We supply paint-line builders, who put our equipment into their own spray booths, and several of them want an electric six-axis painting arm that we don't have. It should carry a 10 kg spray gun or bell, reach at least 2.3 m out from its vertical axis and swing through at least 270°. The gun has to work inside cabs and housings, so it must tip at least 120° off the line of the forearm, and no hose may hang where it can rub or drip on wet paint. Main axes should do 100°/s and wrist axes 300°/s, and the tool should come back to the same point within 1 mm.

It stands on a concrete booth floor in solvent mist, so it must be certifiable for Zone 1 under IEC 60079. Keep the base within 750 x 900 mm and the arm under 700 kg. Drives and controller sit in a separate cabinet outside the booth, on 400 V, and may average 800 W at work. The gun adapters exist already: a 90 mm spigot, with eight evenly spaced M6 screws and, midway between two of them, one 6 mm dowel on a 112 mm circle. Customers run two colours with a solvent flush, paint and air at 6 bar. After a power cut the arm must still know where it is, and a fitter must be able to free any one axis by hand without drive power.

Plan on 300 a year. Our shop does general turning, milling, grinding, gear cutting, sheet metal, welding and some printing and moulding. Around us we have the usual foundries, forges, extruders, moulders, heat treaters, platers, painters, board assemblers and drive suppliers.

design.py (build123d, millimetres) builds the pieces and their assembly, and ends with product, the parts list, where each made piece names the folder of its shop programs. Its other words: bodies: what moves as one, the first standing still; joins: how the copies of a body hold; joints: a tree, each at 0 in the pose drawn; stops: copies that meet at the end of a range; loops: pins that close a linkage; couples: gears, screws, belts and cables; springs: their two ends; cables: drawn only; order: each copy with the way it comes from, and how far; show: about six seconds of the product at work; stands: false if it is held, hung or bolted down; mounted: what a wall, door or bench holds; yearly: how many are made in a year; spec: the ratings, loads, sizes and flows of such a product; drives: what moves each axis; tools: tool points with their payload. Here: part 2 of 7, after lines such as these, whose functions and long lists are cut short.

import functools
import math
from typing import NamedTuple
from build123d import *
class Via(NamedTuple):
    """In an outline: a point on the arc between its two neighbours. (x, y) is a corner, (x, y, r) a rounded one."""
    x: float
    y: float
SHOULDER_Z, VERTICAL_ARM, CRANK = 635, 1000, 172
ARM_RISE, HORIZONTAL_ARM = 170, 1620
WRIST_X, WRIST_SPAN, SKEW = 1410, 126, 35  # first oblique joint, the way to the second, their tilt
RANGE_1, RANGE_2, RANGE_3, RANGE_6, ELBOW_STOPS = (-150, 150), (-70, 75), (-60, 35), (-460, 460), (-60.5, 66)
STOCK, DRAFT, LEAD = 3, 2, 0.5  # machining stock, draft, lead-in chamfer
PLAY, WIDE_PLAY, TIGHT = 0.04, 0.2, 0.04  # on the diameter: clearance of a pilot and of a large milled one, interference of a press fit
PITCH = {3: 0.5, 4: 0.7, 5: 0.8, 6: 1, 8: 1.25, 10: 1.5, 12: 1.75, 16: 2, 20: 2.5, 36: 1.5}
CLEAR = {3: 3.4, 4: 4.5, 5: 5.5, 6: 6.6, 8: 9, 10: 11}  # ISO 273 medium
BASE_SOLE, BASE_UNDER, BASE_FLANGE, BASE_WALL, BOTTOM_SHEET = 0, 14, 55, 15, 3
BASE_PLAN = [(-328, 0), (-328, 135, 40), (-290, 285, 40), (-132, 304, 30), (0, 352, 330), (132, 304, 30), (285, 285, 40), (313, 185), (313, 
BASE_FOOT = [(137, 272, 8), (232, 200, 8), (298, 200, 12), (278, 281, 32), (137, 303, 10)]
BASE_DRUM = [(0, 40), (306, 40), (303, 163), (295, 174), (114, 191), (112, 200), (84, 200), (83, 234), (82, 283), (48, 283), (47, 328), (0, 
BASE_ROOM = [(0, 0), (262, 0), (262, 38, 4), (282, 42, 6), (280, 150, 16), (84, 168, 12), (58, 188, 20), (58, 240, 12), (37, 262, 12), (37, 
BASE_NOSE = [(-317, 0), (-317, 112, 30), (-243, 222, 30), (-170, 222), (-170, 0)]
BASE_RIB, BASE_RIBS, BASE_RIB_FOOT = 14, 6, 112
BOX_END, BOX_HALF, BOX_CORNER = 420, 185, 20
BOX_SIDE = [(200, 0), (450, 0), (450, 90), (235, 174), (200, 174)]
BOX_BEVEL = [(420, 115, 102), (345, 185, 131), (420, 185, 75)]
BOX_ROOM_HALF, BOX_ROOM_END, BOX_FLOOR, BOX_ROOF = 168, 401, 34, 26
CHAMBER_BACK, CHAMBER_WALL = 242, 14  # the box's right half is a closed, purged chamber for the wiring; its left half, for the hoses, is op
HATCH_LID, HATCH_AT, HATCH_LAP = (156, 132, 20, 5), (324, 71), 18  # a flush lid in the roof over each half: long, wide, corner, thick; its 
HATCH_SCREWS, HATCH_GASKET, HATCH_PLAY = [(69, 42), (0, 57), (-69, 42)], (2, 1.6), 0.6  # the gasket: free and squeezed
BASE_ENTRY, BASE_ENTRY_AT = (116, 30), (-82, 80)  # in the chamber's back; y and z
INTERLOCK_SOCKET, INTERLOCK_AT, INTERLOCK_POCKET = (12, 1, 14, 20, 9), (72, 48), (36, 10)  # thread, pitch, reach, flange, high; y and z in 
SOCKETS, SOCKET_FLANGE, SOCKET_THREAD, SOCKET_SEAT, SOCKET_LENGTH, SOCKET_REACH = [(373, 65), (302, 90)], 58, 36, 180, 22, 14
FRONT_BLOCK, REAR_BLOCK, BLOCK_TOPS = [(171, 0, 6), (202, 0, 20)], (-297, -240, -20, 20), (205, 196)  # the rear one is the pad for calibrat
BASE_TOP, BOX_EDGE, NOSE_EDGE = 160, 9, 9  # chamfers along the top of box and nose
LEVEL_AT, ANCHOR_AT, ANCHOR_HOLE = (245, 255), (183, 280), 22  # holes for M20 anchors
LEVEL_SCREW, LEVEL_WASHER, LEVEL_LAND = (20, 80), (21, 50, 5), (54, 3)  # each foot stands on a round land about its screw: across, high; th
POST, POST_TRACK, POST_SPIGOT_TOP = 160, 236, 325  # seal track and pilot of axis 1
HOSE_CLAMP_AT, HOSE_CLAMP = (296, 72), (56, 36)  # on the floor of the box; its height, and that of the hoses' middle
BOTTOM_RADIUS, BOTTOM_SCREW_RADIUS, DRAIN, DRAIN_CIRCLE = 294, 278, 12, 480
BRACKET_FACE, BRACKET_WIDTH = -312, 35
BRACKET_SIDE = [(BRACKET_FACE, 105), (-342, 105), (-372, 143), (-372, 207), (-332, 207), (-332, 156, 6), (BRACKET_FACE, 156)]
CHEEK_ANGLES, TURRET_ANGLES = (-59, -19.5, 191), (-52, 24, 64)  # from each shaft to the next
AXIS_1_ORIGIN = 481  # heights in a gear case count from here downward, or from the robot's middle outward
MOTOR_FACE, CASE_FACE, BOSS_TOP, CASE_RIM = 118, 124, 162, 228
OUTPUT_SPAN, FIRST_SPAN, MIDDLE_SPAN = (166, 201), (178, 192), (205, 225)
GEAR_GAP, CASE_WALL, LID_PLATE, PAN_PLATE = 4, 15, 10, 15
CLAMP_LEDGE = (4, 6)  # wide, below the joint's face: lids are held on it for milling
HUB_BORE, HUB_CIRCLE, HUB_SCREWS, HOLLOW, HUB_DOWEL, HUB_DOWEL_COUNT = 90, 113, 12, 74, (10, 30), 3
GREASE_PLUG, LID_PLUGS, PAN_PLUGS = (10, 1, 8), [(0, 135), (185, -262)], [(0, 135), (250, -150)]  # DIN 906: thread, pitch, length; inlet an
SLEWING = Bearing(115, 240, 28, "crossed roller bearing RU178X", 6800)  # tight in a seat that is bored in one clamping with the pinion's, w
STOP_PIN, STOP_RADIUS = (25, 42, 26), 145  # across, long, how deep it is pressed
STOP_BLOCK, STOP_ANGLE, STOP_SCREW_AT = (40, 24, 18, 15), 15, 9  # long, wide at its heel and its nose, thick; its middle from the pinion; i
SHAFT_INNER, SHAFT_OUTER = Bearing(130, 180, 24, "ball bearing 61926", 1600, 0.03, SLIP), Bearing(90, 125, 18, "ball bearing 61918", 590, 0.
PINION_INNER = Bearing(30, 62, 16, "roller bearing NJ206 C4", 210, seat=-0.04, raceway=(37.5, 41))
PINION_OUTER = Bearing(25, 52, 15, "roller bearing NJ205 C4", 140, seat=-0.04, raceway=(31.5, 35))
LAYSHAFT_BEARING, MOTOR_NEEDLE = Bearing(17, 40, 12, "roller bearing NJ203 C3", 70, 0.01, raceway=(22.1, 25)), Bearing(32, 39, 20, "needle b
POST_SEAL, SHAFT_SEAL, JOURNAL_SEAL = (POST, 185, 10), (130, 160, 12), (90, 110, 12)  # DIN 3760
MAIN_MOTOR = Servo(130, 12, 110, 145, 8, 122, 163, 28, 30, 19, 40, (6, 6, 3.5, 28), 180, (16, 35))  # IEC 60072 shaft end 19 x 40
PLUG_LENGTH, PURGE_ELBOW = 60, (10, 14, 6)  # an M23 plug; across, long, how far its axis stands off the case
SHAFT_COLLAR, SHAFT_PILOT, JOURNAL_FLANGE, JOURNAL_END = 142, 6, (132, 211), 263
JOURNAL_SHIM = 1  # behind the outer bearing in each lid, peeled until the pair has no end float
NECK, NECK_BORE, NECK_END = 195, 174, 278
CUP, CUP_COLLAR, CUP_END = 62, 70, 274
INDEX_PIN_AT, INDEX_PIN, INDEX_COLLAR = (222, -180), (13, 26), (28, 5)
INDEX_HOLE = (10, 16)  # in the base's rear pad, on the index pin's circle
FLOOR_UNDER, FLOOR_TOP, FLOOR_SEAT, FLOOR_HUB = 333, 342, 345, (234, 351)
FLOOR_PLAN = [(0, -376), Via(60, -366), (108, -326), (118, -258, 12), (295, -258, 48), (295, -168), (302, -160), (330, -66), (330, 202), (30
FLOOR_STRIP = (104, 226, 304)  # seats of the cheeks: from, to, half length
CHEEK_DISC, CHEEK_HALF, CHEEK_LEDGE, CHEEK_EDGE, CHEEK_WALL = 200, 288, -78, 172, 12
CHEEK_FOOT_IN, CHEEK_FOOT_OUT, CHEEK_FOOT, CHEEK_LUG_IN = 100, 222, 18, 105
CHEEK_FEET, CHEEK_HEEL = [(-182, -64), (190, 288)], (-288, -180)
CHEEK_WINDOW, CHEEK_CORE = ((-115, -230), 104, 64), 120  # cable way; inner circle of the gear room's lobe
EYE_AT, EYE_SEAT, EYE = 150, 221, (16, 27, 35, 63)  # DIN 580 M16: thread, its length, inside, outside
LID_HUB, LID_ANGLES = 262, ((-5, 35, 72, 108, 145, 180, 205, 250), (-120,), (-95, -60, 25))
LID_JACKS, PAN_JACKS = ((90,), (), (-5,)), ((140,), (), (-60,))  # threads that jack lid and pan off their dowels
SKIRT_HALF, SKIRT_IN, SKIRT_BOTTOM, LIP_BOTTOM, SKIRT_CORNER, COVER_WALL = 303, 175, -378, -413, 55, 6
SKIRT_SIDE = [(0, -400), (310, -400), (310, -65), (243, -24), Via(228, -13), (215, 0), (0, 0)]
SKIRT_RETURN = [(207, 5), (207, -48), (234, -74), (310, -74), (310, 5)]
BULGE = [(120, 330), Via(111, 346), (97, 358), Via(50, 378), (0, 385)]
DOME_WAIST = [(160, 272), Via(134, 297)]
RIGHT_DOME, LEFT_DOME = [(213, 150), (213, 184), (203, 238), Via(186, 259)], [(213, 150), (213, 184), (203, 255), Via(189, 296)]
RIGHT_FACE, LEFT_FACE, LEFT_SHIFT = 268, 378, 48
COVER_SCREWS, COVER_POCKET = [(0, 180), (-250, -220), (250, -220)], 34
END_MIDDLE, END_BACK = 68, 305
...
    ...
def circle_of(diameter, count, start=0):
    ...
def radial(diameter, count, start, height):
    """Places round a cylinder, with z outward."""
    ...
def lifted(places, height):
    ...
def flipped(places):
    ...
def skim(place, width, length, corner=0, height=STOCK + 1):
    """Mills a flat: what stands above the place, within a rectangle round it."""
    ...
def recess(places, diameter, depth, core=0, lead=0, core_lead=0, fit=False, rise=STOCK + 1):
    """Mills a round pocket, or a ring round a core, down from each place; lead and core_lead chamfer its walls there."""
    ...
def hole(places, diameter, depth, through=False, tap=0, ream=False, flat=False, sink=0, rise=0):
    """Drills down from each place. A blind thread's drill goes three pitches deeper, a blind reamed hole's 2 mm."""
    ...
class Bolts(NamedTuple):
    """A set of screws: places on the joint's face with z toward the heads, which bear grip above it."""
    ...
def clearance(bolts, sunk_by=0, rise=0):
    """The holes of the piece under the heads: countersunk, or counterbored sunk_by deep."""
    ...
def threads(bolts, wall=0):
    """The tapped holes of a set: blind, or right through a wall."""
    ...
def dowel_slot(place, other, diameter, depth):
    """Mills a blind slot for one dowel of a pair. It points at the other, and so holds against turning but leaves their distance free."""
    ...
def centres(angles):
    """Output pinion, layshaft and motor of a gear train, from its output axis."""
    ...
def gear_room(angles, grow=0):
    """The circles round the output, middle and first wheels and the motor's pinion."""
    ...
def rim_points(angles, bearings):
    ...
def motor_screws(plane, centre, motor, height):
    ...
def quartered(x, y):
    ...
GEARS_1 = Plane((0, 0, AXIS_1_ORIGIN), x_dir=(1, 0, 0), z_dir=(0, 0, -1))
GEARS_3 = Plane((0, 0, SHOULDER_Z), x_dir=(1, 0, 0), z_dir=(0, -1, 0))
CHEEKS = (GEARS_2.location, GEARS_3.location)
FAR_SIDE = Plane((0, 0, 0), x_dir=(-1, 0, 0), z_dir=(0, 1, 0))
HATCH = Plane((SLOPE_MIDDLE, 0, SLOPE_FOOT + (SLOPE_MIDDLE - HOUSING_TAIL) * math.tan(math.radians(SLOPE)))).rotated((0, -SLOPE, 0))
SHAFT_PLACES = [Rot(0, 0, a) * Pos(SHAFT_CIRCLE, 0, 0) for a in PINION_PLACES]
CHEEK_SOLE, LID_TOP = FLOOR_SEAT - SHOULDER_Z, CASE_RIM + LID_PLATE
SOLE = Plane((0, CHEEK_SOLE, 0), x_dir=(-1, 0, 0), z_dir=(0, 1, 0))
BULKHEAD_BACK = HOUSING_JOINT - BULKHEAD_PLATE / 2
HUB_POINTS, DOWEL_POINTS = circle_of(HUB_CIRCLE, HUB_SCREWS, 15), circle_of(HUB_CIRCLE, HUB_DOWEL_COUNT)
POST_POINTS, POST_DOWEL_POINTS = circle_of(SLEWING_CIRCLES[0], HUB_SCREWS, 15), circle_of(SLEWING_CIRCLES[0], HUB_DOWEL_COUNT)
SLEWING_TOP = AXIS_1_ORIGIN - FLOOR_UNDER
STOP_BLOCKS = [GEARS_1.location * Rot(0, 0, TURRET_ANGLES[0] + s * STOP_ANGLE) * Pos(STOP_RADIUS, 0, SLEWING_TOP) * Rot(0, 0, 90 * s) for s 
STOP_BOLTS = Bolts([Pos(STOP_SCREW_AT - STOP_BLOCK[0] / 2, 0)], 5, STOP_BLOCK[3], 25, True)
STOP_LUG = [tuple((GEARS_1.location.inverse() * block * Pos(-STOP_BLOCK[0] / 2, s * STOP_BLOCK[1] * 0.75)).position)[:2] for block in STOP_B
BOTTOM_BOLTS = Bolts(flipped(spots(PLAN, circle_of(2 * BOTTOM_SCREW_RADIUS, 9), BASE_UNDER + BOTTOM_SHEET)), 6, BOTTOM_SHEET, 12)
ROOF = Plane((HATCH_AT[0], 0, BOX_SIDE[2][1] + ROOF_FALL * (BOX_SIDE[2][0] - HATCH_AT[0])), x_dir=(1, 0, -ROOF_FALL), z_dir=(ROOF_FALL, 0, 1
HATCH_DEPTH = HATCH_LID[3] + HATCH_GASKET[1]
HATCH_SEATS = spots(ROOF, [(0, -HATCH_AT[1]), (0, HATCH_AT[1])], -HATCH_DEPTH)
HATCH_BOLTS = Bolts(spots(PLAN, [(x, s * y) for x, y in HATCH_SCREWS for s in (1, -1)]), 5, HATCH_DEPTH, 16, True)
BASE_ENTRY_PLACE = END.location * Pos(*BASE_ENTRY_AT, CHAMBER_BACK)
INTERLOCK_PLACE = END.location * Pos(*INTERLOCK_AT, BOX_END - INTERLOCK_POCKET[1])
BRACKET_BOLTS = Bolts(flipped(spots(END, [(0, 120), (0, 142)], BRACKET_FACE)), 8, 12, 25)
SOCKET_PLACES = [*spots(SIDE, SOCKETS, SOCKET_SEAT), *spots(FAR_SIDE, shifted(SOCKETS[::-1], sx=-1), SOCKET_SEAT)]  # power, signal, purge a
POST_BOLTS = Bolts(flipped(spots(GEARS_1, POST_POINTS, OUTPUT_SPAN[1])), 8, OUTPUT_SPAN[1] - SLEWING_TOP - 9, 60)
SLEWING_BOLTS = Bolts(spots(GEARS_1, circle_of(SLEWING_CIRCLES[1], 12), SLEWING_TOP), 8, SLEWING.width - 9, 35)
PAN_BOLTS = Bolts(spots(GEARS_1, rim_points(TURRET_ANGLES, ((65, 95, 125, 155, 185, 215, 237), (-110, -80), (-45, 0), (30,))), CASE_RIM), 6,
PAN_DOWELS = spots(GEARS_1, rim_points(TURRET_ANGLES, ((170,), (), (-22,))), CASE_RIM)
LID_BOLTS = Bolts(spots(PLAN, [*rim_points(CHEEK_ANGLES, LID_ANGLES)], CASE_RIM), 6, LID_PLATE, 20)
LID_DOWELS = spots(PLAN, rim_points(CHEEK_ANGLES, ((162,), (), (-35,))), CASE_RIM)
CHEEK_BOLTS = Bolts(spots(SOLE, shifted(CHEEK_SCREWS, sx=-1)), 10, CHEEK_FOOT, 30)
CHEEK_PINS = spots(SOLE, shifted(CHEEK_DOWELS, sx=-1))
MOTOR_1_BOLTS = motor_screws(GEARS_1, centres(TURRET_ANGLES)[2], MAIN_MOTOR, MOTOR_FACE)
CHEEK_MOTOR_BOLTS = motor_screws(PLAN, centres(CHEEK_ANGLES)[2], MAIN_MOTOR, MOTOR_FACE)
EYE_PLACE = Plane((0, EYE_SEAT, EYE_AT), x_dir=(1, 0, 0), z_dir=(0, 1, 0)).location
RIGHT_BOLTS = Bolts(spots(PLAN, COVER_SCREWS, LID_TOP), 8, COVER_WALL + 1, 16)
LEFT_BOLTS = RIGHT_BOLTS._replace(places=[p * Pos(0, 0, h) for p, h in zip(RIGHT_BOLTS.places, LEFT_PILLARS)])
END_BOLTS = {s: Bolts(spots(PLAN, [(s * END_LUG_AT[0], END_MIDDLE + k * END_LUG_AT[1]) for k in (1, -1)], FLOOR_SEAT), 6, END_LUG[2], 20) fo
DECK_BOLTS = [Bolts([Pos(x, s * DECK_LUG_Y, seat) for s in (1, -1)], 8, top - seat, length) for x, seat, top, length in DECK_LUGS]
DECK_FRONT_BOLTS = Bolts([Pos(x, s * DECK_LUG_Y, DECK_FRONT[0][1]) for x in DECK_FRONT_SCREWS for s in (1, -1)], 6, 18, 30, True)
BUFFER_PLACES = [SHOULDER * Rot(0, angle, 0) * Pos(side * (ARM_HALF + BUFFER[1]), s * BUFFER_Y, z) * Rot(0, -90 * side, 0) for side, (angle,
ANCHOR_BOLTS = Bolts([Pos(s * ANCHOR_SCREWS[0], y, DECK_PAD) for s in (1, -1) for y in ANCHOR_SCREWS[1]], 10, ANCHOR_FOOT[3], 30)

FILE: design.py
ARM_BOLTS = Bolts(spots(PLAN, HUB_POINTS, ARM_HUB_HALF), 8, JOURNAL_FLANGE[1] - ARM_HUB_HALF, 110)
CRANK_BOLTS = Bolts(spots(PLAN, HUB_POINTS, CRANK_SPAN[1]), 8, JOURNAL_FLANGE[1] - CRANK_SPAN[1], 140)
ARM_SIDES = (SIDE.location, FAR_SIDE.location)
SIDE_MIDDLE = (SIDE_COVER[0] + SIDE_COVER[1]) / 2
SIDE_PLACES = [SIDE.location * Pos(SIDE_MIDDLE, 0, ARM_HALF + 1), FAR_SIDE.location * Pos(-SIDE_MIDDLE, 0, ARM_HALF + 1)]
SIDE_BOLTS = Bolts(spots(PLAN, [(s * 90, z) for s in (1, -1) for z in (SIDE_COVER[2] + 12, SIDE_COVER[3] - 22)]), 5, SIDE_SHEET, 16, True)
FRONT_BOLTS = Bolts(spots(END, [(s * 100, z) for s in (1, -1) for z in (335, 532, 728)], ARM_FRONT), 5, FRONT_SHEET, 20, True)
SPRING_PLACES = [FAR_SIDE.location * Pos(0, z, y) for z, y in zip((SPRING_LOW, SPRING_HIGH), SPRING_SEATS)]
CRANK_FLANK = 90 + ELBOW_STOPS[0] + math.degrees(math.asin((CRANK_HUB - CRANK_BOSS - 3) / CRANK))  # the way its upper flank faces at the elbow's lower stop
KEEL_AT_STOP = SIDE.location * Pos(0, VERTICAL_ARM) * Rot(0, 0, ELBOW_STOPS[1])  # the rear housing's frame at the elbow's upper stop
CRANK_BUFFERS = [SIDE.location * Rot(0, 0, CRANK_FLANK) * Pos(CRANK_HUB + ELBOW_BUFFER[1], along, CRANK_BUFFER_AT[1]) * Rot(0, -90, 0) for along in CRANK_BUFFER_AT[0]]
KEEL_BUFFERS = [KEEL_AT_STOP * Pos(KEEL_BUFFER_AT[0], TAIL_SEAT - ELBOW_BUFFER[1], s * KEEL_BUFFER_AT[1]) * Rot(-90, 0, 0) for s in (1, -1)]
ELBOW_BUFFER_PLACES = [CRANK_BUFFERS[0], *KEEL_BUFFERS, CRANK_BUFFERS[1]]
VALVE_PLACE = SIDE.location * Pos(*VALVE_AT, CHANNEL_HALF + 14)
VALVE_BOLTS = Bolts([VALVE_PLACE * Pos(0, s * 40, 0) for s in (1, -1)], 6, VALVE_BLOCK[2], 60)
ELBOW_BOLTS = Bolts(spots(PLAN, circle_of(ELBOW_CIRCLE, 6), EAR_OUT), 6, ELBOW_FLANGE[1], 20, True)
TAIL_BOLTS = Bolts(flipped(spots(PLAN, [(-CRANK, s * TAIL_SCREW_Y) for s in (1, -1)], TAIL_SEAT)), 10, TAIL_SEAT - TAIL_HEAD, 35)
HOOD_BOLTS = Bolts(spots(HATCH, HOOD_SCREWS), 5, 10, 20)
SCOOP_RUN = Vector(SCOOP_PLAN[2]) - Vector(SCOOP_PLAN[1])
HOSE_PORTS = [Plane(Vector(*SCOOP_PLAN[1], HOSE_PORT_AT[1]) + SCOOP_RUN * HOSE_PORT_AT[0], z_dir=SCOOP_RUN.cross(Vector(0, 0, 1))).location,
              END.location * Pos(*BRANCH[0][1][:2], BRANCH[0][0])]  # with z into the wall
JOINT_BOLTS = Bolts(spots(END, JOINT_SCREWS, HOUSING_JOINT), 10, FLANGE_PLATE, 40)
JOINT_PIN = spots(END, [JOINT_DOWEL], HOUSING_JOINT)
BULKHEAD_BOLTS = Bolts(flipped(spots(PLAN, [polar(BULKHEAD_CIRCLE / 2, a) for a in (-15, 45, 135, 225)], BULKHEAD_BACK + BULKHEAD_PLATE)), 6, BULKHEAD_PLATE, 25)
GEARHEAD_BOLTS = Bolts([p * Pos(x, y, BULKHEAD_BACK) for p in SHAFT_PLACES for x, y in circle_of(GEARHEAD[3], 4, 45)], 5, BULKHEAD_PLATE - 5.5, 16)
WRIST_MOTOR_BOLTS = motor_screws(PLAN, (0, 0), WRIST_MOTOR, 0)
WRIST_BOLTS = Bolts(spots(PLAN, circle_of(WRIST_CIRCLE, 12, 15), COLLAR_FRONT), 4, RING_RIM[1], 12, True)
COLLAR_BOLTS = Bolts(spots(PLAN, [polar(WRIST_CIRCLE / 2, s * a) for s in (1, -1) for a in range(60, 151, 30)], COLLAR_END - WRIST_X), 4, 22, 30)
WRIST_PIN = spots(PLAN, [polar(WRIST_CIRCLE / 2, 180)], COLLAR_END - WRIST_X)
WRIST_PLUG = radial(2 * (ARM_RISE - COLLAR_SECTION[0].y), 1, 180, WRIST_PLUG_Z)
RING_BOLTS = Bolts(flipped(spots(PLAN, circle_of(NECK_CIRCLE, 12, 15), ROLL_SEAT)), 3, RING_WEB, 12, True)
CORE_BOLTS = Bolts(flipped(spots(PLAN, circle_of(CORE_CIRCLE, 8), PINION_LEVELS[2] + WRIST_FACE - 2)), 3, WRIST_FACE - 2, 16, True)
MIRROR_BOLTS = Bolts(spots(PLAN, circle_of(SPIGOT_CIRCLE, 12, 15), IDLER_SEAT), 3, 10, 16, True)
BAND_BOLTS = Bolts(radial(CARRIER, 6, 30, BAND_SCREW_U), 4, (RING - CARRIER) / 2 - 0.3, 16, True)
NOSE_BOLTS = Bolts(flipped(spots(PLAN, circle_of(NOSE_CIRCLE, 8, 22.5), SHELL_NOSE[1])), 3, NOSE_RING, 20, True)
TOOL_BOLTS = Bolts(flipped(spots(PLAN, circle_of(HUB_RING_CIRCLE, 8, 22.5), FLANGE_SEAT)), 4, 17, 25)
BOARD_THICK, BOARD_RIM, STANDOFF = 1.6, 5, (5.5, 3, 6, 12)  # across flats, thread, its length, height
BOX_PLACE = Plane((BOARD_BOX_BACK, 0, FLOOR_SEAT + BOARD_BOX[0] / 2), x_dir=(0, 0, 1), z_dir=(-1, 0, 0)).location
BOARD_HOLES = {"measure": (Pos(0, -11, BOARD_BOX_FLOOR), quartered(55, 40)), "brake": (Pos(0, 61, BOARD_BOX_FLOOR), quartered(55, 17))}
BOX_BOLTS = Bolts(flipped(spots(PLAN, [(BOARD_BOX_BACK - 40, s * 50) for s in (1, -1)], FLOOR_SEAT)), 6, FLOOR_SEAT - FLOOR_UNDER, 20)
BOX_LID_BOLTS = Bolts(spots(PLAN, quartered(BOARD_BOX[0] / 2 - 8, BOARD_BOX[1] / 2 - 8), BOARD_BOX[2] - BOARD_BOX_LID), 4, BOARD_BOX_LID - 5, 20)
BUTTON_PLACES = [BOARD_HOLES["brake"][0] * Pos(x, y, BOARD_BOX[2] - BOARD_BOX_FLOOR) for x, y in BUTTONS]  # on the lid
BATTERY_PLACE, SWITCH_PLACE, OUTLET_PLACE = (Pos(BOARD_BOX[0] / 2, y, 40) * Rot(0, 90, 0) for y in (-42, 22, 68))  # on the box
BATTERY_BOLTS = Bolts(spots(PLAN, [(0, s * (BATTERY[0] + BATTERY_EAR[0]) / 2) for s in (1, -1)]), 4, BATTERY_EAR[1], 12)
ENTRY_PLACE = Pos(0, ENTRY_Y)
ENTRY_WAYS = {name: (d, ENTRY_PITCH * (k - (len(ENTRY_CABLES) - 1) / 2)) for k, (name, d) in enumerate(ENTRY_CABLES.items())}
JUNCTION_PLACES, JUNCTION_EAR = (Pos(*TURRET_BOX_AT, FLOOR_TOP), Pos(*WRIST_BOX_AT)), 16
JUNCTION_BOLTS = [Bolts(spots(PLAN, [(x, (TURRET_BOX[1] + JUNCTION_EAR) / 2) for x in (-30, 30)]), 5, 8, 16), Bolts(spots(PLAN, [(15, s * (WRIST_BOX[1] + JUNCTION_EAR) / 2) for s in (1, -1)]), 5, 8, 16)]
JUNCTION_SOCKETS = [{name: (size, SIDE.location * Pos(x, z, TURRET_BOX[1] / 2)) for name, (size, x, z) in TURRET_SOCKETS.items()},
                    {name: (size, Pos(x, y, WRIST_BOX[2])) for name, (size, x, y) in WRIST_SOCKETS.items()}]
JUNCTION_PORTS = [spots(PLAN, [(30, 0), (-30, 0)], TURRET_BOX[2] + PURGE_ELBOW[2]), flipped(spots(END, [(16, 24), (-16, 24)], -WRIST_BOX[0] / 2 - PURGE_ELBOW[2]))]  # purge air out and in
CHANNEL_FRONT = CHANNEL_FLOOR + ARM_WALL - 2
CLAMP_PLACES = (Pos(*DUCT_CLAMP, FLOOR_SEAT), END.location * Pos(0, ARM_CLAMP_Z, CHANNEL_FRONT), Pos(*HOSE_CLAMP_AT, BOX_FLOOR) * Rot(0, 0, 90))
CLAMP_BOLTS = Bolts(spots(PLAN, [(-24, 0), (24, 0)]), 6, 21, 30)
# An earth screw in the base, the turret, the vertical arm and the rear housing
EARTH_PLACES = (Pos(335, -45, BOX_FLOOR) * Rot(0, 0, -90), Pos(130, 290, FLOOR_TOP) * Rot(0, 0, 180), END.location * Pos(0, 560, CHANNEL_FRONT), Pos(0, 46, 70))
EARTH_BOLTS = Bolts([Location()], 6, EARTH_LUG[1], 10)


# ---- Base ----
def box_roof(wall=0):
    """The box's sloping roof runs on through the drum's edge."""
    (x0, z0), (x1, z1) = BOX_SIDE[2:4]
    top = (x1 + (x1 - x0) / 8, z1 + (z1 - z0) / 8)
    slab(shifted([(x0, z0), (x0, top[1]), top], dy=-wall), SIDE, -BOX_HALF - 20, BOX_HALF + 20, CUT)


def base_room():
    half = CHAMBER_WALL / 2
    with BuildPart() as box_room:
        slab(box(200, BOX_ROOM_END, -BOX_ROOM_HALF, BOX_ROOM_HALF, 14), PLAN, BOX_FLOOR, BASE_TOP)
        for plane in (ROOF.offset(-BOX_ROOF), *(plane.offset(-BASE_WALL) for plane in box_bevels())):
            split(bisect_by=plane, keep=Keep.BOTTOM)
        slab(box(CHAMBER_BACK, CHAMBER_BACK + CHAMBER_WALL, -BOX_HALF, half), PLAN, 0, BASE_TOP, CUT)
        slab(box(CHAMBER_BACK, BOX_END, -half, half), PLAN, 0, BASE_TOP, CUT)
    with BuildPart() as room:
        revolve(outline(BASE_ROOM, SIDE), Axis.Z)
        box_roof(BASE_WALL + 3)
        for k in range(BASE_RIBS):
            rib = Plane.XZ.rotated((0, 0, 360 * (k + 0.5) / BASE_RIBS))
            slab([(70, 200), (70, 165), (290, BASE_RIB_FOOT), (290, 200)], rib, -BASE_RIB / 2, BASE_RIB / 2, CUT)
        split(bisect_by=END.offset(CHAMBER_BACK), keep=Keep.BOTTOM)
        add(box_room.part)
        slab(entry_outline(BASE_ENTRY), Plane(BASE_ENTRY_PLACE), -1, CHAMBER_WALL + 1)
        for seat in HATCH_SEATS:
            slab(hatch_outline(HATCH_LAP), Plane(seat), -BOX_ROOF, HATCH_DEPTH + 1)
    return room.part


def hatch_outline(inset=0):
    length, width, corner, _ = HATCH_LID
    return box(inset - length / 2, length / 2 - inset, inset - width / 2, width / 2 - inset, corner - inset / 2)


def entry_outline(size):
    return box(-size[0] / 2, size[0] / 2, -size[1] / 2, size[1] / 2, 6)


def box_bevels():
    a, b, c = map(Vector, BOX_BEVEL)
    normal = (c - a).cross(b - a)
    return [Plane((a.X, s * a.Y, a.Z), z_dir=(normal.X, s * normal.Y, normal.Z)) for s in (1, -1)]


def box_chamfers():
    (x0, z0), (x1, z1) = BOX_SIDE[2:4]
    roof = Vector(z1 - z0, 0, x0 - x1).normalized()
    return [Plane((x0, s * (BOX_HALF - BOX_EDGE), z0), z_dir=roof + Vector(0, s, 0)) for s in (1, -1)]


def base_casting():
    with BuildPart() as casting:
        slab(box(150, BOX_END, -BOX_HALF, BOX_HALF, BOX_CORNER), PLAN, BASE_UNDER, BASE_TOP + 20, taper=1.2)
        slab(BOX_SIDE, SIDE, -BOX_HALF - 1, BOX_HALF + 1, KEEP)
        for plane in box_bevels() + box_chamfers():
            split(bisect_by=plane, keep=Keep.BOTTOM)
        slab(whole(BASE_PLAN, 1), PLAN, BASE_UNDER, BASE_FLANGE, taper=DRAFT)
        turn(BASE_DRUM)
        box_roof()
        with BuildPart() as nose:
            slab(whole(BASE_NOSE, 1), PLAN, BASE_FLANGE - 5, BASE_DRUM[3][1] - 1 - NOSE_EDGE, taper=DRAFT)
            extrude(nose.faces().sort_by(Axis.Z)[-1], NOSE_EDGE, taper=45)
        for sx, sy in quartered(1, 1):
            slab(shifted(BASE_FOOT, sx=sx, sy=sy), PLAN, BASE_UNDER, BASE_SOLE - STOCK, taper=DRAFT)
        for plan, top in zip((belt(*FRONT_BLOCK), box(*REAR_BLOCK, 6)), BLOCK_TOPS):
            slab(plan, PLAN, BASE_TOP, top, taper=DRAFT)
        add(base_room(), mode=CUT)
        boss(SOCKET_FLANGE + 2, 6, 0, SOCKET_PLACES, CUT, taper=DRAFT)
        boss(INTERLOCK_POCKET[0], INTERLOCK_POCKET[1] + 1, 0, [INTERLOCK_PLACE], CUT, taper=DRAFT)
    return casting.part


def make_base():
    with BuildPart() as base:
        add(base_casting())
        for foot in flipped(spots(PLAN, quartered(218, 251), BASE_SOLE)):
            skim(foot, 180, 124)
        recess(flipped(spots(PLAN, quartered(*LEVEL_AT), BASE_SOLE)), 250, LEVEL_LAND[1], core=LEVEL_LAND[0], rise=1)
        recess([Pos(0, 0, BASE_UNDER) * FLIP], 2 * BOTTOM_RADIUS + 2, BOTTOM_SHEET, rise=1)
        threads(BOTTOM_BOLTS)
        hole(flipped(spots(PLAN, quartered(*LEVEL_AT), BASE_SOLE)), LEVEL_SCREW[0], BASE_FLANGE - BASE_SOLE, through=True, tap=PITCH[LEVEL_SCREW[0]])
        hole(flipped(spots(PLAN, quartered(*ANCHOR_AT), BASE_SOLE)), ANCHOR_HOLE, BASE_FLANGE - BASE_SOLE, through=True)
        shoulder = AXIS_1_ORIGIN - OUTPUT_SPAN[1]
        skim(Pos(0, 0, POST_SPIGOT_TOP), 110, 110)
        recess([Pos(0, 0, shoulder + STOCK)], POST + 20, STOCK, core=HUB_BORE + 10)
        recess([Pos(0, 0, POST_SPIGOT_TOP)], HUB_BORE + 34, POST_SPIGOT_TOP - shoulder, core=HUB_BORE - PLAY, core_lead=1, fit=True)
        recess([Pos(0, 0, shoulder)], POST + 44, shoulder - POST_TRACK, core=POST, core_lead=1, fit=True, rise=1)
        threads(POST_BOLTS)
        hole([Pos(p.position.X, p.position.Y, shoulder) for p in spots(GEARS_1, POST_DOWEL_POINTS)], HUB_DOWEL[0], HUB_DOWEL[1] / 2, ream=True)
        hole([Pos(-math.hypot(*INDEX_PIN_AT), 0, BLOCK_TOPS[1])], *INDEX_HOLE, ream=True)
        hole(SOCKET_PLACES, SOCKET_THREAD, SOCKET_SEAT - BOX_ROOM_HALF, through=True, tap=PITCH[SOCKET_THREAD])
        hole([INTERLOCK_PLACE], INTERLOCK_SOCKET[0], BOX_END - INTERLOCK_POCKET[1] - BOX_ROOM_END, through=True, tap=INTERLOCK_SOCKET[1])
        for seat in HATCH_SEATS:
            skim(seat, HATCH_LID[0] + 2 * HATCH_PLAY, HATCH_LID[1] + 2 * HATCH_PLAY, HATCH_LID[2] + HATCH_PLAY, HATCH_DEPTH + 1)
        threads(HATCH_BOLTS.on(*HATCH_SEATS))
        skim(Pos(BRACKET_FACE, 0, 131) * Rot(0, -90, 0), 64, BRACKET_WIDTH + 14, corner=11, height=2 * STOCK)
        threads(BRACKET_BOLTS)
        threads(CLAMP_BOLTS.on(CLAMP_PLACES[2]))
        threads(EARTH_BOLTS.on(EARTH_PLACES[0]))
    return base.part

def bottom_plate_outline():
    return [(BOTTOM_RADIUS, 0), Via(0, BOTTOM_RADIUS), (-BOTTOM_RADIUS, 0), Via(0, -BOTTOM_RADIUS)]


def make_bottom_plate():
    """Keeps the harness off the floor; a hose that weeps drains through it, between the feet."""
    with BuildPart() as plate:
        slab(bottom_plate_outline(), PLAN, BASE_UNDER, BASE_UNDER + BOTTOM_SHEET)
        clearance(BOTTOM_BOLTS)
        hole(flipped(spots(PLAN, circle_of(DRAIN_CIRCLE, 4, 30), BASE_UNDER)), DRAIN, BOTTOM_SHEET, through=True)
    return plate.part


def make_hatch_lid():
    with BuildPart() as lid:
        slab(hatch_outline(), PLAN, 0, HATCH_LID[3])
        clearance(HATCH_BOLTS._replace(grip=HATCH_LID[3]))
    return lid.part


def make_base_bracket():
    with BuildPart() as bracket:
        slab(BRACKET_SIDE, SIDE, -BRACKET_WIDTH / 2, BRACKET_WIDTH / 2)
        clearance(BRACKET_BOLTS, sunk_by=BRACKET_FACE - BRACKET_SIDE[2][0] - BRACKET_BOLTS.grip)
    return bracket.part


# ---- Turret ----
def shaft_bosses(plane, angles, start):
    """Bosses for the inner bearings of a gear train's three pinion shafts."""
    for centre, bearing in zip(centres(angles), (PINION_INNER, LAYSHAFT_BEARING, MOTOR_NEEDLE)):
        boss(bearing.outside + 22, start, BOSS_TOP, spots(plane, [centre]), taper=DRAFT)


def bearing_pocket(place, bearing, depth):
    """A blind seat whose shoulder bears on the outer ring only."""
    recess([place], bearing.housing, depth, lead=LEAD, fit=True, rise=0.5)
    recess(lifted([place], -depth), bearing.outside - 7, 2, rise=0.5)


def train_seats(plane, angles, bolts):
    pinion, layshaft, motor = centres(angles)
    for centre, bearing in ((pinion, PINION_INNER), (layshaft, LAYSHAFT_BEARING)):
        bearing_pocket(spots(plane, [centre], BOSS_TOP)[0], bearing, bearing.width)
    face = flipped(spots(plane, [motor], MOTOR_FACE))
    skim(face[0], MAIN_MOTOR.flange + 4, MAIN_MOTOR.flange + 4)
    recess(face, MAIN_MOTOR.pilot + PLAY, 4, lead=LEAD, fit=True)
    recess(lifted(face, -4), MOTOR_NEEDLE.housing, BOSS_TOP - MOTOR_FACE - 3, lead=LEAD, fit=True, rise=0.5)
    threads(bolts)


def motor_pad(plane, angles, end):
    x, y = centres(angles)[2]
    half = MAIN_MOTOR.flange / 2
    slab(box(x - half, x + half, y - half, y + half, 10), plane, MOTOR_FACE - STOCK, end)


def floor_casting():
    under = AXIS_1_ORIGIN - FLOOR_UNDER
    with BuildPart() as casting:
        slab(whole(FLOOR_PLAN), PLAN, FLOOR_UNDER, FLOOR_TOP)
        slab(belt(*gear_room(TURRET_ANGLES, CASE_WALL)), GEARS_1, under, CASE_RIM + STOCK)
        slab(belt(*gear_room(TURRET_ANGLES)), GEARS_1, under, CASE_RIM + STOCK, CUT)
        for s in (1, -1):
            slab(box(-FLOOR_STRIP[2] + 10, FLOOR_STRIP[2] - 10, s * FLOOR_STRIP[0], s * FLOOR_STRIP[1], 10), PLAN, FLOOR_TOP, FLOOR_SEAT + STOCK)
        boss(END_LUG[1] - 10, FLOOR_UNDER, FLOOR_SEAT + STOCK, [Pos(p.position.X, p.position.Y) for b in END_BOLTS.values() for p in b.places])
        slab(box(*BAY_PAD, 10), PLAN, FLOOR_TOP, FLOOR_SEAT + STOCK)
        boss(FLOOR_HUB[0], FLOOR_TOP, FLOOR_HUB[1])
        boss(SLEWING.outside + 20, under, BOSS_TOP, [GEARS_1.location], taper=DRAFT)
        slab(STOP_LUG, GEARS_1, under, BOSS_TOP)
        shaft_bosses(GEARS_1, TURRET_ANGLES, under)
        motor_pad(GEARS_1, TURRET_ANGLES, under - 1)
        boss(SLEWING.outside - 2 * STOCK, SLEWING_TOP + STOCK, BOSS_TOP, [GEARS_1.location], CUT)
        boss((SLEWING.bore + SLEWING.outside) / 2 + 4, FLOOR_UNDER, FLOOR_HUB[1], mode=CUT)
    return casting.part


def over_stop_lug(place):
    return math.dist(tuple(GEARS_1.to_local_coords(place.position))[:2], polar(STOP_RADIUS, TURRET_ANGLES[0])) < STOP_BLOCK[1]


def make_turret_floor():
    thick = FLOOR_SEAT - FLOOR_UNDER
    with BuildPart() as floor:
        add(floor_casting())
        skim(GEARS_1.location * Pos(50, -30, CASE_RIM), 560, 520)
        recess(spots(GEARS_1, [(0, 0)], BOSS_TOP), SLEWING.housing, BOSS_TOP - SLEWING_TOP, lead=1, fit=True, rise=0.5)
        train_seats(GEARS_1, TURRET_ANGLES, MOTOR_1_BOLTS)
        threads(SLEWING_BOLTS, FLOOR_HUB[1] - AXIS_1_ORIGIN + SLEWING_TOP)
        threads(PAN_BOLTS)
        hole(PAN_DOWELS, 6, 10, ream=True)
        for s in (1, -1):
            skim(Pos(0, s * (FLOOR_STRIP[0] + 95), FLOOR_SEAT), 700, 191, height=FLOOR_HUB[1] - FLOOR_SEAT + 1)
        skim(Pos(-275, 0, FLOOR_SEAT), 240, 2 * FLOOR_STRIP[0] + 30, corner=11)
        bolts, pins = CHEEK_BOLTS.on(*CHEEKS), [cheek * place for cheek in CHEEKS for place in CHEEK_PINS]
        for blind in (False, True):
            threads(bolts._replace(places=[place for place in bolts.places if over_stop_lug(place) == blind]), 0 if blind else thick)
            hole([place for place in pins if over_stop_lug(place) == blind], 8, thick, through=not blind, ream=True)
        threads(STOP_BOLTS.on(*STOP_BLOCKS), thick)
        clearance(BOX_BOLTS)
        for bolts in (*END_BOLTS.values(), CLAMP_BOLTS.on(CLAMP_PLACES[0])):
            threads(bolts, thick)
        threads(JUNCTION_BOLTS[0].on(JUNCTION_PLACES[0]), FLOOR_TOP - FLOOR_UNDER)
        threads(EARTH_BOLTS.on(EARTH_PLACES[1]), FLOOR_TOP - FLOOR_UNDER)
    return floor.part


def pan_casting():
    """Closes the gear room of axis 1 and forms the turret's neck."""
    start, layshaft = CASE_RIM - STOCK, centres(TURRET_ANGLES)[1]
    with BuildPart() as casting:
        slab(belt(*gear_room(TURRET_ANGLES, CASE_WALL)), PLAN, start, CASE_RIM + PAN_PLATE, taper=DRAFT)
        slab(belt(*gear_room(TURRET_ANGLES, CASE_WALL + CLAMP_LEDGE[0])), PLAN, CASE_RIM + CLAMP_LEDGE[1], CASE_RIM + PAN_PLATE, taper=DRAFT)
        boss(NECK - 2, CASE_RIM, NECK_END, taper=DRAFT)
        boss(LAYSHAFT_BEARING.outside + 18, CASE_RIM, CASE_RIM + 20, spots(PLAN, [layshaft]), taper=DRAFT)
        boss(NECK_BORE, NECK_END, start, mode=CUT, taper=DRAFT)
    return casting.part


def make_gear_pan():
    frame = GEARS_1.location
    pinion, layshaft = flipped(spots(PLAN, centres(TURRET_ANGLES)[:2], CASE_RIM))
    with BuildPart() as pan:
        add(pan_casting())
        skim(Pos(50, -30, CASE_RIM) * FLIP, 560, 520)
        recess([Pos(0, 0, CASE_RIM) * FLIP], POST_SEAL[1], POST_SEAL[2], lead=1, fit=True)
        recess([pinion], CUP_COLLAR + 1, 4)
        recess(lifted([pinion], -4), CUP, PAN_PLATE - 3, lead=LEAD, fit=True, rise=0.5)
        bearing_pocket(layshaft, LAYSHAFT_BEARING, LAYSHAFT_BEARING.width + 1)
        far, near = flipped([frame.inverse() * p for p in PAN_DOWELS])
        hole([near], 6, 8, ream=True)
        dowel_slot(far, near, 6, 7)
        clearance(PAN_BOLTS.within(frame), sunk_by=PAN_PLATE - PAN_BOLTS.grip)
        hole(spots(PLAN, [INDEX_PIN_AT], CASE_RIM + PAN_PLATE), 8, PAN_PLATE, through=True, tap=PITCH[8])
        hole(spots(PLAN, rim_points(TURRET_ANGLES, PAN_JACKS), CASE_RIM + PAN_PLATE), 6, PAN_PLATE, through=True, tap=PITCH[6])
        hole(spots(PLAN, PAN_PLUGS, CASE_RIM + PAN_PLATE), GREASE_PLUG[0], PAN_PLATE, through=True, tap=GREASE_PLUG[1])
    return pan.part


def make_pinion_cup():
    """Carries the lower bearing of the axis 1 pinion, with a sump under it."""
    r, seat, sump, floor = (CUP + 1.5 * TIGHT) / 2, PINION_OUTER.housing / 2, PINION_OUTER.outside / 2 - 4, CASE_RIM + 1 + PINION_OUTER.width
    with BuildPart() as cup:
        turned([(0, CUP_END), (r, CUP_END, 1), (r, CASE_RIM + 4), (CUP_COLLAR / 2, CASE_RIM + 4), (CUP_COLLAR / 2, CASE_RIM, LEAD), (seat, CASE_RIM, LEAD),
                (seat, floor), (sump, floor), (sump, CUP_END - 8), (0, CUP_END - 8)])
    return cup.part


def make_index_pin():
    """Comes against a gauge pin that is stood in the base's rear pad, when axis 1 is calibrated."""
    r, collar = INDEX_PIN[0] / 2, INDEX_COLLAR[0] / 2
    with BuildPart() as pin:
        turned([(0, -12), (4, -12, 1), (4, -2.5), (3, -2.5), (3, 0), (collar, 0), (collar, INDEX_COLLAR[1], LEAD), (r, INDEX_COLLAR[1]), (r, INDEX_PIN[1], 1), (0, INDEX_PIN[1])])
        hole([Pos(r, 0, INDEX_PIN[1] - 9) * Rot(0, 90, 0)], 4, 2 * r, through=True)
    return pin.part


def gear_case(start, end, grow, mode=ADD, taper=0):
    """The outline of a cheek's gear room, grown by so much, between two heights."""
    wheel, middle, first, _ = gear_room(CHEEK_ANGLES, grow)
    turn([(0, start), (wheel[2], start), (wheel[2] - (end - start) * math.tan(math.radians(taper)), end), (0, end)], mode=mode)
    slab(belt((0, 0, CHEEK_CORE + grow), middle, first), PLAN, start, end, mode, taper=taper)


def cheek_casting():
    sole, inside = CHEEK_SOLE - STOCK, CASE_FACE + CHEEK_WALL
    x = math.sqrt(CHEEK_DISC**2 - CHEEK_LEDGE**2)
    side = whole([(0, sole), (CHEEK_HALF, sole), (CHEEK_HALF, CHEEK_LEDGE, 12), (x, CHEEK_LEDGE), Via(0, CHEEK_DISC)])
    (wx, wy), width, height = CHEEK_WINDOW
    with BuildPart() as casting:
        slab(side, PLAN, CASE_FACE, CHEEK_EDGE)
        slab(side, PLAN, inside, CHEEK_EDGE, CUT, inset=CHEEK_WALL + 2)
        gear_case(inside, CASE_RIM + STOCK, CASE_WALL)
        gear_case(inside, CASE_RIM + STOCK, 0, CUT)
        boss(SHAFT_INNER.outside + 24, inside, BOSS_TOP, taper=DRAFT)
        shaft_bosses(PLAN, CHEEK_ANGLES, inside)
        motor_pad(PLAN, CHEEK_ANGLES, inside + 8)
        boss(24, inside, CASE_RIM + STOCK, spots(PLAN, COVER_SCREWS[1:2]))
        for start, end in CHEEK_FEET:
            slab(box(start, end, sole, CHEEK_SOLE + CHEEK_FOOT), PLAN, CHEEK_FOOT_IN, CASE_FACE)
        slab(box(*CHEEK_HEEL, sole, CHEEK_SOLE + CHEEK_FOOT), PLAN, inside, CHEEK_FOOT_OUT)
        for x, seat, *_ in DECK_LUGS:
            slab(box(x - 14, x + 14, seat - SHOULDER_Z - 24, seat - SHOULDER_Z, 3), PLAN, CHEEK_LUG_IN if x else CHEEK_FOOT_IN, CASE_FACE)
        boss(EYE[2] + 3, CHEEK_DISC - EYE_SEAT - 12, STOCK, [EYE_PLACE])
        slab(box(wx - width / 2, wx + width / 2, wy - height / 2, wy + height / 2, 20), PLAN, CASE_FACE, inside, CUT)
        boss(SHAFT_SEAL[1] - 2 * STOCK, CASE_FACE, BOSS_TOP, mode=CUT)
    return casting.part


def make_cheek():
    """Gear case of axis 2 or 3; the two are the same piece, turned round."""
    with BuildPart() as cheek:
        add(cheek_casting())
        skim(Pos(0, -50, CASE_RIM), 640, 540)
        recess([Pos(0, 0, BOSS_TOP)], SHAFT_INNER.housing, SHAFT_INNER.width, lead=1, fit=True, rise=0.5)
        recess([Pos(0, 0, BOSS_TOP - SHAFT_INNER.width)], SHAFT_SEAL[1], BOSS_TOP - SHAFT_INNER.width - CASE_FACE + 1, lead=1, fit=True, rise=0.5)
        train_seats(PLAN, CHEEK_ANGLES, CHEEK_MOTOR_BOLTS)
        threads(LID_BOLTS)
        hole(LID_DOWELS, 6, 10, ream=True)
        skim(SOLE.location * Pos(0, 165, 0) * FLIP, 640, 146)
        hole(flipped(CHEEK_BOLTS.places), CLEAR[CHEEK_BOLTS.size], CHEEK_FOOT, through=True)
        near, far = flipped(CHEEK_PINS)
        hole([near], 8, CHEEK_FOOT, through=True, ream=True)
        dowel_slot(far, near, 8, 10)
        skim(EYE_PLACE, 50, 50)
        hole([EYE_PLACE], EYE[0], EYE[1] + 3, tap=PITCH[EYE[0]])
        for bolts in DECK_BOLTS:
            threads(bolts._replace(places=bolts.places[1:]).within(GEARS_3.location), 24)
    return cheek.part


def lid_casting():
    start = CASE_RIM - STOCK
    pinion, layshaft, _ = centres(CHEEK_ANGLES)
    with BuildPart() as casting:
        gear_case(start, LID_TOP, CASE_WALL, taper=DRAFT)
        wheel, middle, *_ = gear_room(CHEEK_ANGLES, CASE_WALL + CLAMP_LEDGE[0])
        boss(2 * wheel[2], CASE_RIM + CLAMP_LEDGE[1], LID_TOP, taper=DRAFT)
        slab(belt((0, 0, CHEEK_CORE + CASE_WALL + CLAMP_LEDGE[0]), middle), PLAN, CASE_RIM + CLAMP_LEDGE[1], LID_TOP, taper=DRAFT)
        slab(belt((-120, -106, 24), (*COVER_SCREWS[1], 16)), PLAN, start, LID_TOP, taper=DRAFT)
        boss(SHAFT_OUTER.outside + 22, CASE_RIM, LID_HUB, taper=DRAFT)
        boss(PINION_OUTER.outside + 20, CASE_RIM, CASE_RIM + 25, spots(PLAN, [pinion]), taper=DRAFT)
        boss(LAYSHAFT_BEARING.outside + 18, CASE_RIM, CASE_RIM + 21, spots(PLAN, [layshaft]), taper=DRAFT)
        for angle in (0, 60, 120, 180, 240, CHEEK_ANGLES[0]):
            slab(box(60, 162, -5, 5, 4), PLAN.rotated((0, 0, angle)), LID_TOP - 1, LID_TOP + 10, taper=DRAFT)
        boss(JOURNAL_SEAL[1] - 3 * STOCK, start, LID_HUB, mode=CUT)
        boss(JOURNAL_SEAL[1] + 1, LID_HUB, LID_HUB - 2, mode=CUT, taper=30)
    return casting.part


def make_gear_lid():
    hub, pinion, layshaft = flipped(spots(PLAN, [(0, 0), *centres(CHEEK_ANGLES)[:2]], CASE_RIM))
    with BuildPart() as lid:
        add(lid_casting())
        skim(Pos(0, -50, CASE_RIM) * FLIP, 640, 540)
        depth = SHAFT_OUTER.width + 1 + JOURNAL_SHIM
        recess([hub], SHAFT_OUTER.housing, depth, lead=1, fit=True)
        recess(lifted([hub], -depth), JOURNAL_SEAL[1], LID_HUB - CASE_RIM - depth - 1, lead=1, fit=True, rise=0.5)
        bearing_pocket(pinion, PINION_OUTER, PINION_OUTER.width + 1)
        bearing_pocket(layshaft, LAYSHAFT_BEARING, LAYSHAFT_BEARING.width + 1)
        far, near = flipped(LID_DOWELS)
        hole([near], 6, LID_PLATE, through=True, ream=True)
        dowel_slot(far, near, 6, 7)
        hole(flipped(LID_BOLTS.places), CLEAR[LID_BOLTS.size], LID_PLATE, through=True)
        hole(flipped(lifted(RIGHT_BOLTS.places, -LID_PLATE)), RIGHT_BOLTS.size, LID_PLATE, through=True, tap=PITCH[RIGHT_BOLTS.size])
        hole(spots(PLAN, rim_points(CHEEK_ANGLES, LID_JACKS), LID_TOP), 6, LID_PLATE, through=True, tap=PITCH[6])
        hole(spots(PLAN, LID_PLUGS, LID_TOP), GREASE_PLUG[0], LID_PLATE, through=True, tap=GREASE_PLUG[1])
    return lid.part


def side_cover_body(face, shift, dome, wall=0):
    """Skirt, bulge and dome of a side cover; with wall, the room inside."""
    down = Plane.XZ
    bulge = shifted(BULGE, dy=shift)
    flare = [] if shift else [(180, face), *DOME_WAIST]
    skirt = whole([(0, 150), (SKIRT_HALF, 150), (SKIRT_HALF, face, SKIRT_CORNER), *flare, *bulge])
    crown = whole([(0, 150), *dome, *shifted(DOME_WAIST, dy=shift), *bulge])
    with BuildPart() as body:
        slab(skirt, down, 0, -SKIRT_BOTTOM, inset=wall)
        slab(whole(SKIRT_SIDE), PLAN, 0, 500, KEEP, inset=wall)
        if wall:
            slab(crown, down, 0, wall, inset=wall + 1)
        revolve(outline(crown, down, wall + bool(wall), half=True), Axis.Z, 180)
        slab(whole([(0, bulge[0][1] - 32), (bulge[0][0], bulge[0][1] - 32), *bulge]), down, -SKIRT_BOTTOM, -LIP_BOTTOM - wall, inset=wall + bool(wall))
        if not wall:
            split(bisect_by=PLAN.offset(SKIRT_IN))
    return body.part


def side_cover_casting(face, shift, dome, bolts):
    r = COVER_POCKET / 2
    pocket = [(0, r), Via(-r, 0), (0, -r), (24, -r), (24, r)]
    planes = [Plane(p * Rot(0, 0, a)) for p, a in zip(bolts.places, (90, 180, 0))]
    with BuildPart() as room:
        add(side_cover_body(face, shift, dome, COVER_WALL))
        for s in (1, -1):
            slab(shifted(SKIRT_RETURN, sx=s), PLAN, SKIRT_IN - 1, SKIRT_IN + COVER_WALL, CUT)
        for plane in planes:
            slab(pocket, plane, 0, 60, CUT, inset=-COVER_WALL + 1)
    with BuildPart() as casting:
        add(side_cover_body(face, shift, dome))
        add(room.part, mode=CUT)
        for plane in planes:
            slab(pocket, plane, bolts.grip, 70, CUT)
        if shift:  # the end covers close the turret this far
            slab(box(-310, 310, SKIRT_BOTTOM - 1, SKIRT_RETURN[2][1] - 1), PLAN, SKIRT_IN, END_MIDDLE + END_PLAN[1][1] - 6, CUT)
    return casting.part


def right_cover_casting():
    return side_cover_casting(RIGHT_FACE, 0, RIGHT_DOME, RIGHT_BOLTS)


def left_cover_casting():
    """The deeper cover; harness and hoses rise behind it to the hollow shaft of axis 2."""
    return side_cover_casting(LEFT_FACE, LEFT_SHIFT, LEFT_DOME, LEFT_BOLTS)


def make_right_cover():
    with BuildPart() as cover:
        add(right_cover_casting())
        clearance(RIGHT_BOLTS)
    return cover.part


def make_left_cover():
    with BuildPart() as cover:
        add(left_cover_casting())
        clearance(LEFT_BOLTS)
    return cover.part


def end_cover_body(wall=0):
    with BuildPart() as body:
        slab(shifted(whole(END_PLAN, 1), dy=END_MIDDLE), PLAN, 200, 600, inset=wall)
        slab(END_SIDE, SIDE, -400, 400, KEEP, inset=wall)
    return body.part


def end_cover_casting(side):
    top, (width, depth), (high, wide, corner) = END_SIDE[-1][1], END_NOTCH[side], BUTTON_WINDOW
    notch = [(-width / 2, top + 1), (-width / 2 + 4, top - depth), (width / 2 - 4, top - depth), (width / 2, top + 1)]
    _, y, z = sum(((BOX_PLACE * place).position for place in BUTTON_PLACES), Vector()) / len(BUTTON_PLACES)
    window = box(y - wide / 2, y + wide / 2, z - high / 2, z + high / 2, corner)
    with BuildPart() as lugs:
        for place in END_BOLTS[side].places:
            slab(box(END_LUG[0], END_PLAN[-1][0], place.position.Y - END_LUG[1] / 2, place.position.Y + END_LUG[1] / 2), PLAN, FLOOR_SEAT, FLOOR_SEAT + END_LUG[2])
        add(end_cover_body(COVER_WALL / 2), mode=KEEP)
    with BuildPart() as casting:
        add(end_cover_body())
        add(end_cover_body(COVER_WALL), mode=CUT)
        slab(notch, END, 300, 330, CUT)
        split(bisect_by=END.offset(END_BACK))
        add(lugs.part)
        if side < 0:  # a well leads the fingers to the buttons, and closes the turret round them
            slab(window, END, END_BACK, END_PLAN[-1][0], inset=-COVER_WALL)
            slab(window, END, END_BACK, END_PLAN[-1][0], CUT)
            mirror(about=Plane.YZ, mode=Mode.REPLACE)
    return casting.part


def make_front_cover():
    with BuildPart() as cover:
        add(end_cover_casting(1))
        clearance(END_BOLTS[1])
    return cover.part


def make_rear_cover():
    with BuildPart() as cover:
        add(end_cover_casting(-1))
        clearance(END_BOLTS[-1])
    return cover.part


def buffer_boss(place, foot):
    """Stands upright from the height of its foot, so that it leaves the mould, and ends at the slant of its buffer."""
    x, y, z = place.position
    with BuildPart() as seat:
        boss(BUFFER_BOSS[0], foot, z + BUFFER[1], [Pos(x, y, 0)])
        split(bisect_by=Plane(place), keep=Keep.BOTTOM)
    return seat.part


def deck_casting():
    """Floor of the well: ties the cheeks together and carries the spring's anchor. Two rails run forward, past the motor of axis 1."""
    (rear, shelf, *_, ramp_up, _), (half, floor, end) = DECK_SIDE, ROD_TROUGH
    under = [(x + dx, z - DECK_WALL) for (x, z), dx in zip(DECK_SIDE, (0, -9, -9, 9, 9))]
    with BuildPart() as casting:
        slab([*DECK_SIDE, *under[::-1]], SIDE, -DECK_HALF, DECK_HALF)
        split(bisect_by=END.offset(DECK_FRONT[0][0] - 1), keep=Keep.BOTTOM)
        slab(box(-half - DECK_WALL, half + DECK_WALL, floor - DECK_WALL, rear[1] - DECK_WALL + 1), END, rear[0], end)
        slab(box(-DECK_HALF, DECK_HALF, floor - DECK_WALL, rear[1] - DECK_WALL + 1), END, rear[0], shelf[0])
        slab(box(-half, half, floor, rear[1] + 10, 4), END, rear[0] - 1, end + 10, CUT)
        slab(box(-ANCHOR_FOOT[0] - 2, ANCHOR_FOOT[0] + 2, ANCHOR_FOOT[1] - 2, ANCHOR_FOOT[2] + 2, 6), PLAN, ramp_up[1] - DECK_WALL - 4, DECK_PAD + STOCK)
        slab(box(ANCHOR_FOOT[0], ANCHOR_FOOT[0] + PAD_BACKING[0], ANCHOR_FOOT[1] - PAD_BACKING[1], ANCHOR_FOOT[2] + PAD_BACKING[1]), PLAN, DECK_PAD - DECK_WALL, DECK_PAD + PAD_BACKING[2])
        for s in (1, -1):
            slab(DECK_RAIL, SIDE, s * DECK_RAIL_IN, s * DECK_HALF)
            for x, seat, top, _ in DECK_LUGS[:2]:
                slab(box(x - 13, x + 13, s * DECK_RAIL_IN, s * DECK_HALF, 3), PLAN, seat, top)
        add([buffer_boss(place, place.position.Z - BUFFER_BOSS[1]) for place in BUFFER_PLACES[2:]])
    return casting.part


def make_well_deck():
    with BuildPart() as deck:
        add(deck_casting())
        skim(Pos(0, (ANCHOR_FOOT[1] + ANCHOR_FOOT[2]) / 2, DECK_PAD), 2 * ANCHOR_FOOT[0] + 16, ANCHOR_FOOT[2] - ANCHOR_FOOT[1] + 14, corner=11, height=30)
        threads(ANCHOR_BOLTS, DECK_PAD - DECK_SIDE[2][1] + DECK_WALL + 4)
        for bolts in DECK_BOLTS:
            clearance(bolts)
        threads(DECK_FRONT_BOLTS, 30)
        hole(BUFFER_PLACES[2:], BUFFER[2], BUFFER[3] + 3, tap=PITCH[BUFFER[2]])
    return deck.part


def deck_front_casting():
    """Lies on the deck's rails and carries the two forward buffers."""
    ((back, seat), _, (front, top), *_), (wide, narrow, trough) = DECK_FRONT, DECK_TROUGH
    with BuildPart() as casting:
        slab(DECK_FRONT, SIDE, -DECK_HALF, DECK_HALF)
        slab([(-wide / 2 - 4, seat + 1), (-narrow, trough - TROUGH_WALL), (narrow, trough - TROUGH_WALL), (wide / 2 + 4, seat + 1)], END, back, DECK_FRONT[-1][0])
        slab([(-wide / 2 - 10, top + 1), (-narrow / 2, trough), (narrow / 2, trough), (wide / 2 + 10, top + 1)], END, back - 1, front + 1, CUT)
        add([buffer_boss(place, seat + 1) for place in BUFFER_PLACES[:2]])
        boss(17, 1, DECK_FRONT_BOLTS.grip, DECK_FRONT_BOLTS.places)
        for place in DECK_BOLTS[2].heads:
            x, y, _ = place.position
            slab(box(x - 11, x + 11, y - 12, y + 12, 2), PLAN, seat - 1, top + BUFFER[1], CUT)
    return casting.part


def make_deck_front():
    with BuildPart() as plate:
        add(deck_front_casting())
        clearance(DECK_FRONT_BOLTS)
        hole(BUFFER_PLACES[:2], BUFFER[2], BUFFER_BOSS[1], through=True, tap=PITCH[BUFFER[2]])
    return plate.part


# ---- Vertical arm, crank and rod ----
def arm_side():
    r = ELBOW_BOSS / 2
    reach = math.hypot(ARM_HALF, VERTICAL_ARM - ARM_CREASE)
    x, z = polar(r, math.degrees(math.acos(r / reach) - math.atan2(VERTICAL_ARM - ARM_CREASE, ARM_HALF)), (0, VERTICAL_ARM))
    return [(-ARM_HALF, 0), Via(0, -ARM_HALF), (ARM_HALF, 0), (ARM_HALF, ARM_STEP[0]), (ARM_FRONT, ARM_STEP[1]), (ARM_FRONT, ARM_SHOULDER + 6),
            (ARM_HALF, ARM_CREASE), (x, z), Via(0, VERTICAL_ARM + r), (-x, z), (-ARM_HALF, ARM_CREASE)]


def side_cover_outline(inset=0):
    half, (_, _, low, high) = (SIDE_COVER[1] - SIDE_COVER[0]) / 2 - inset, SIDE_COVER
    return [(-half, low + inset, 3), (half, low + inset, 3), (half, high - inset, SIDE_COVER_CORNER), (-half, high - inset, SIDE_COVER_CORNER)]
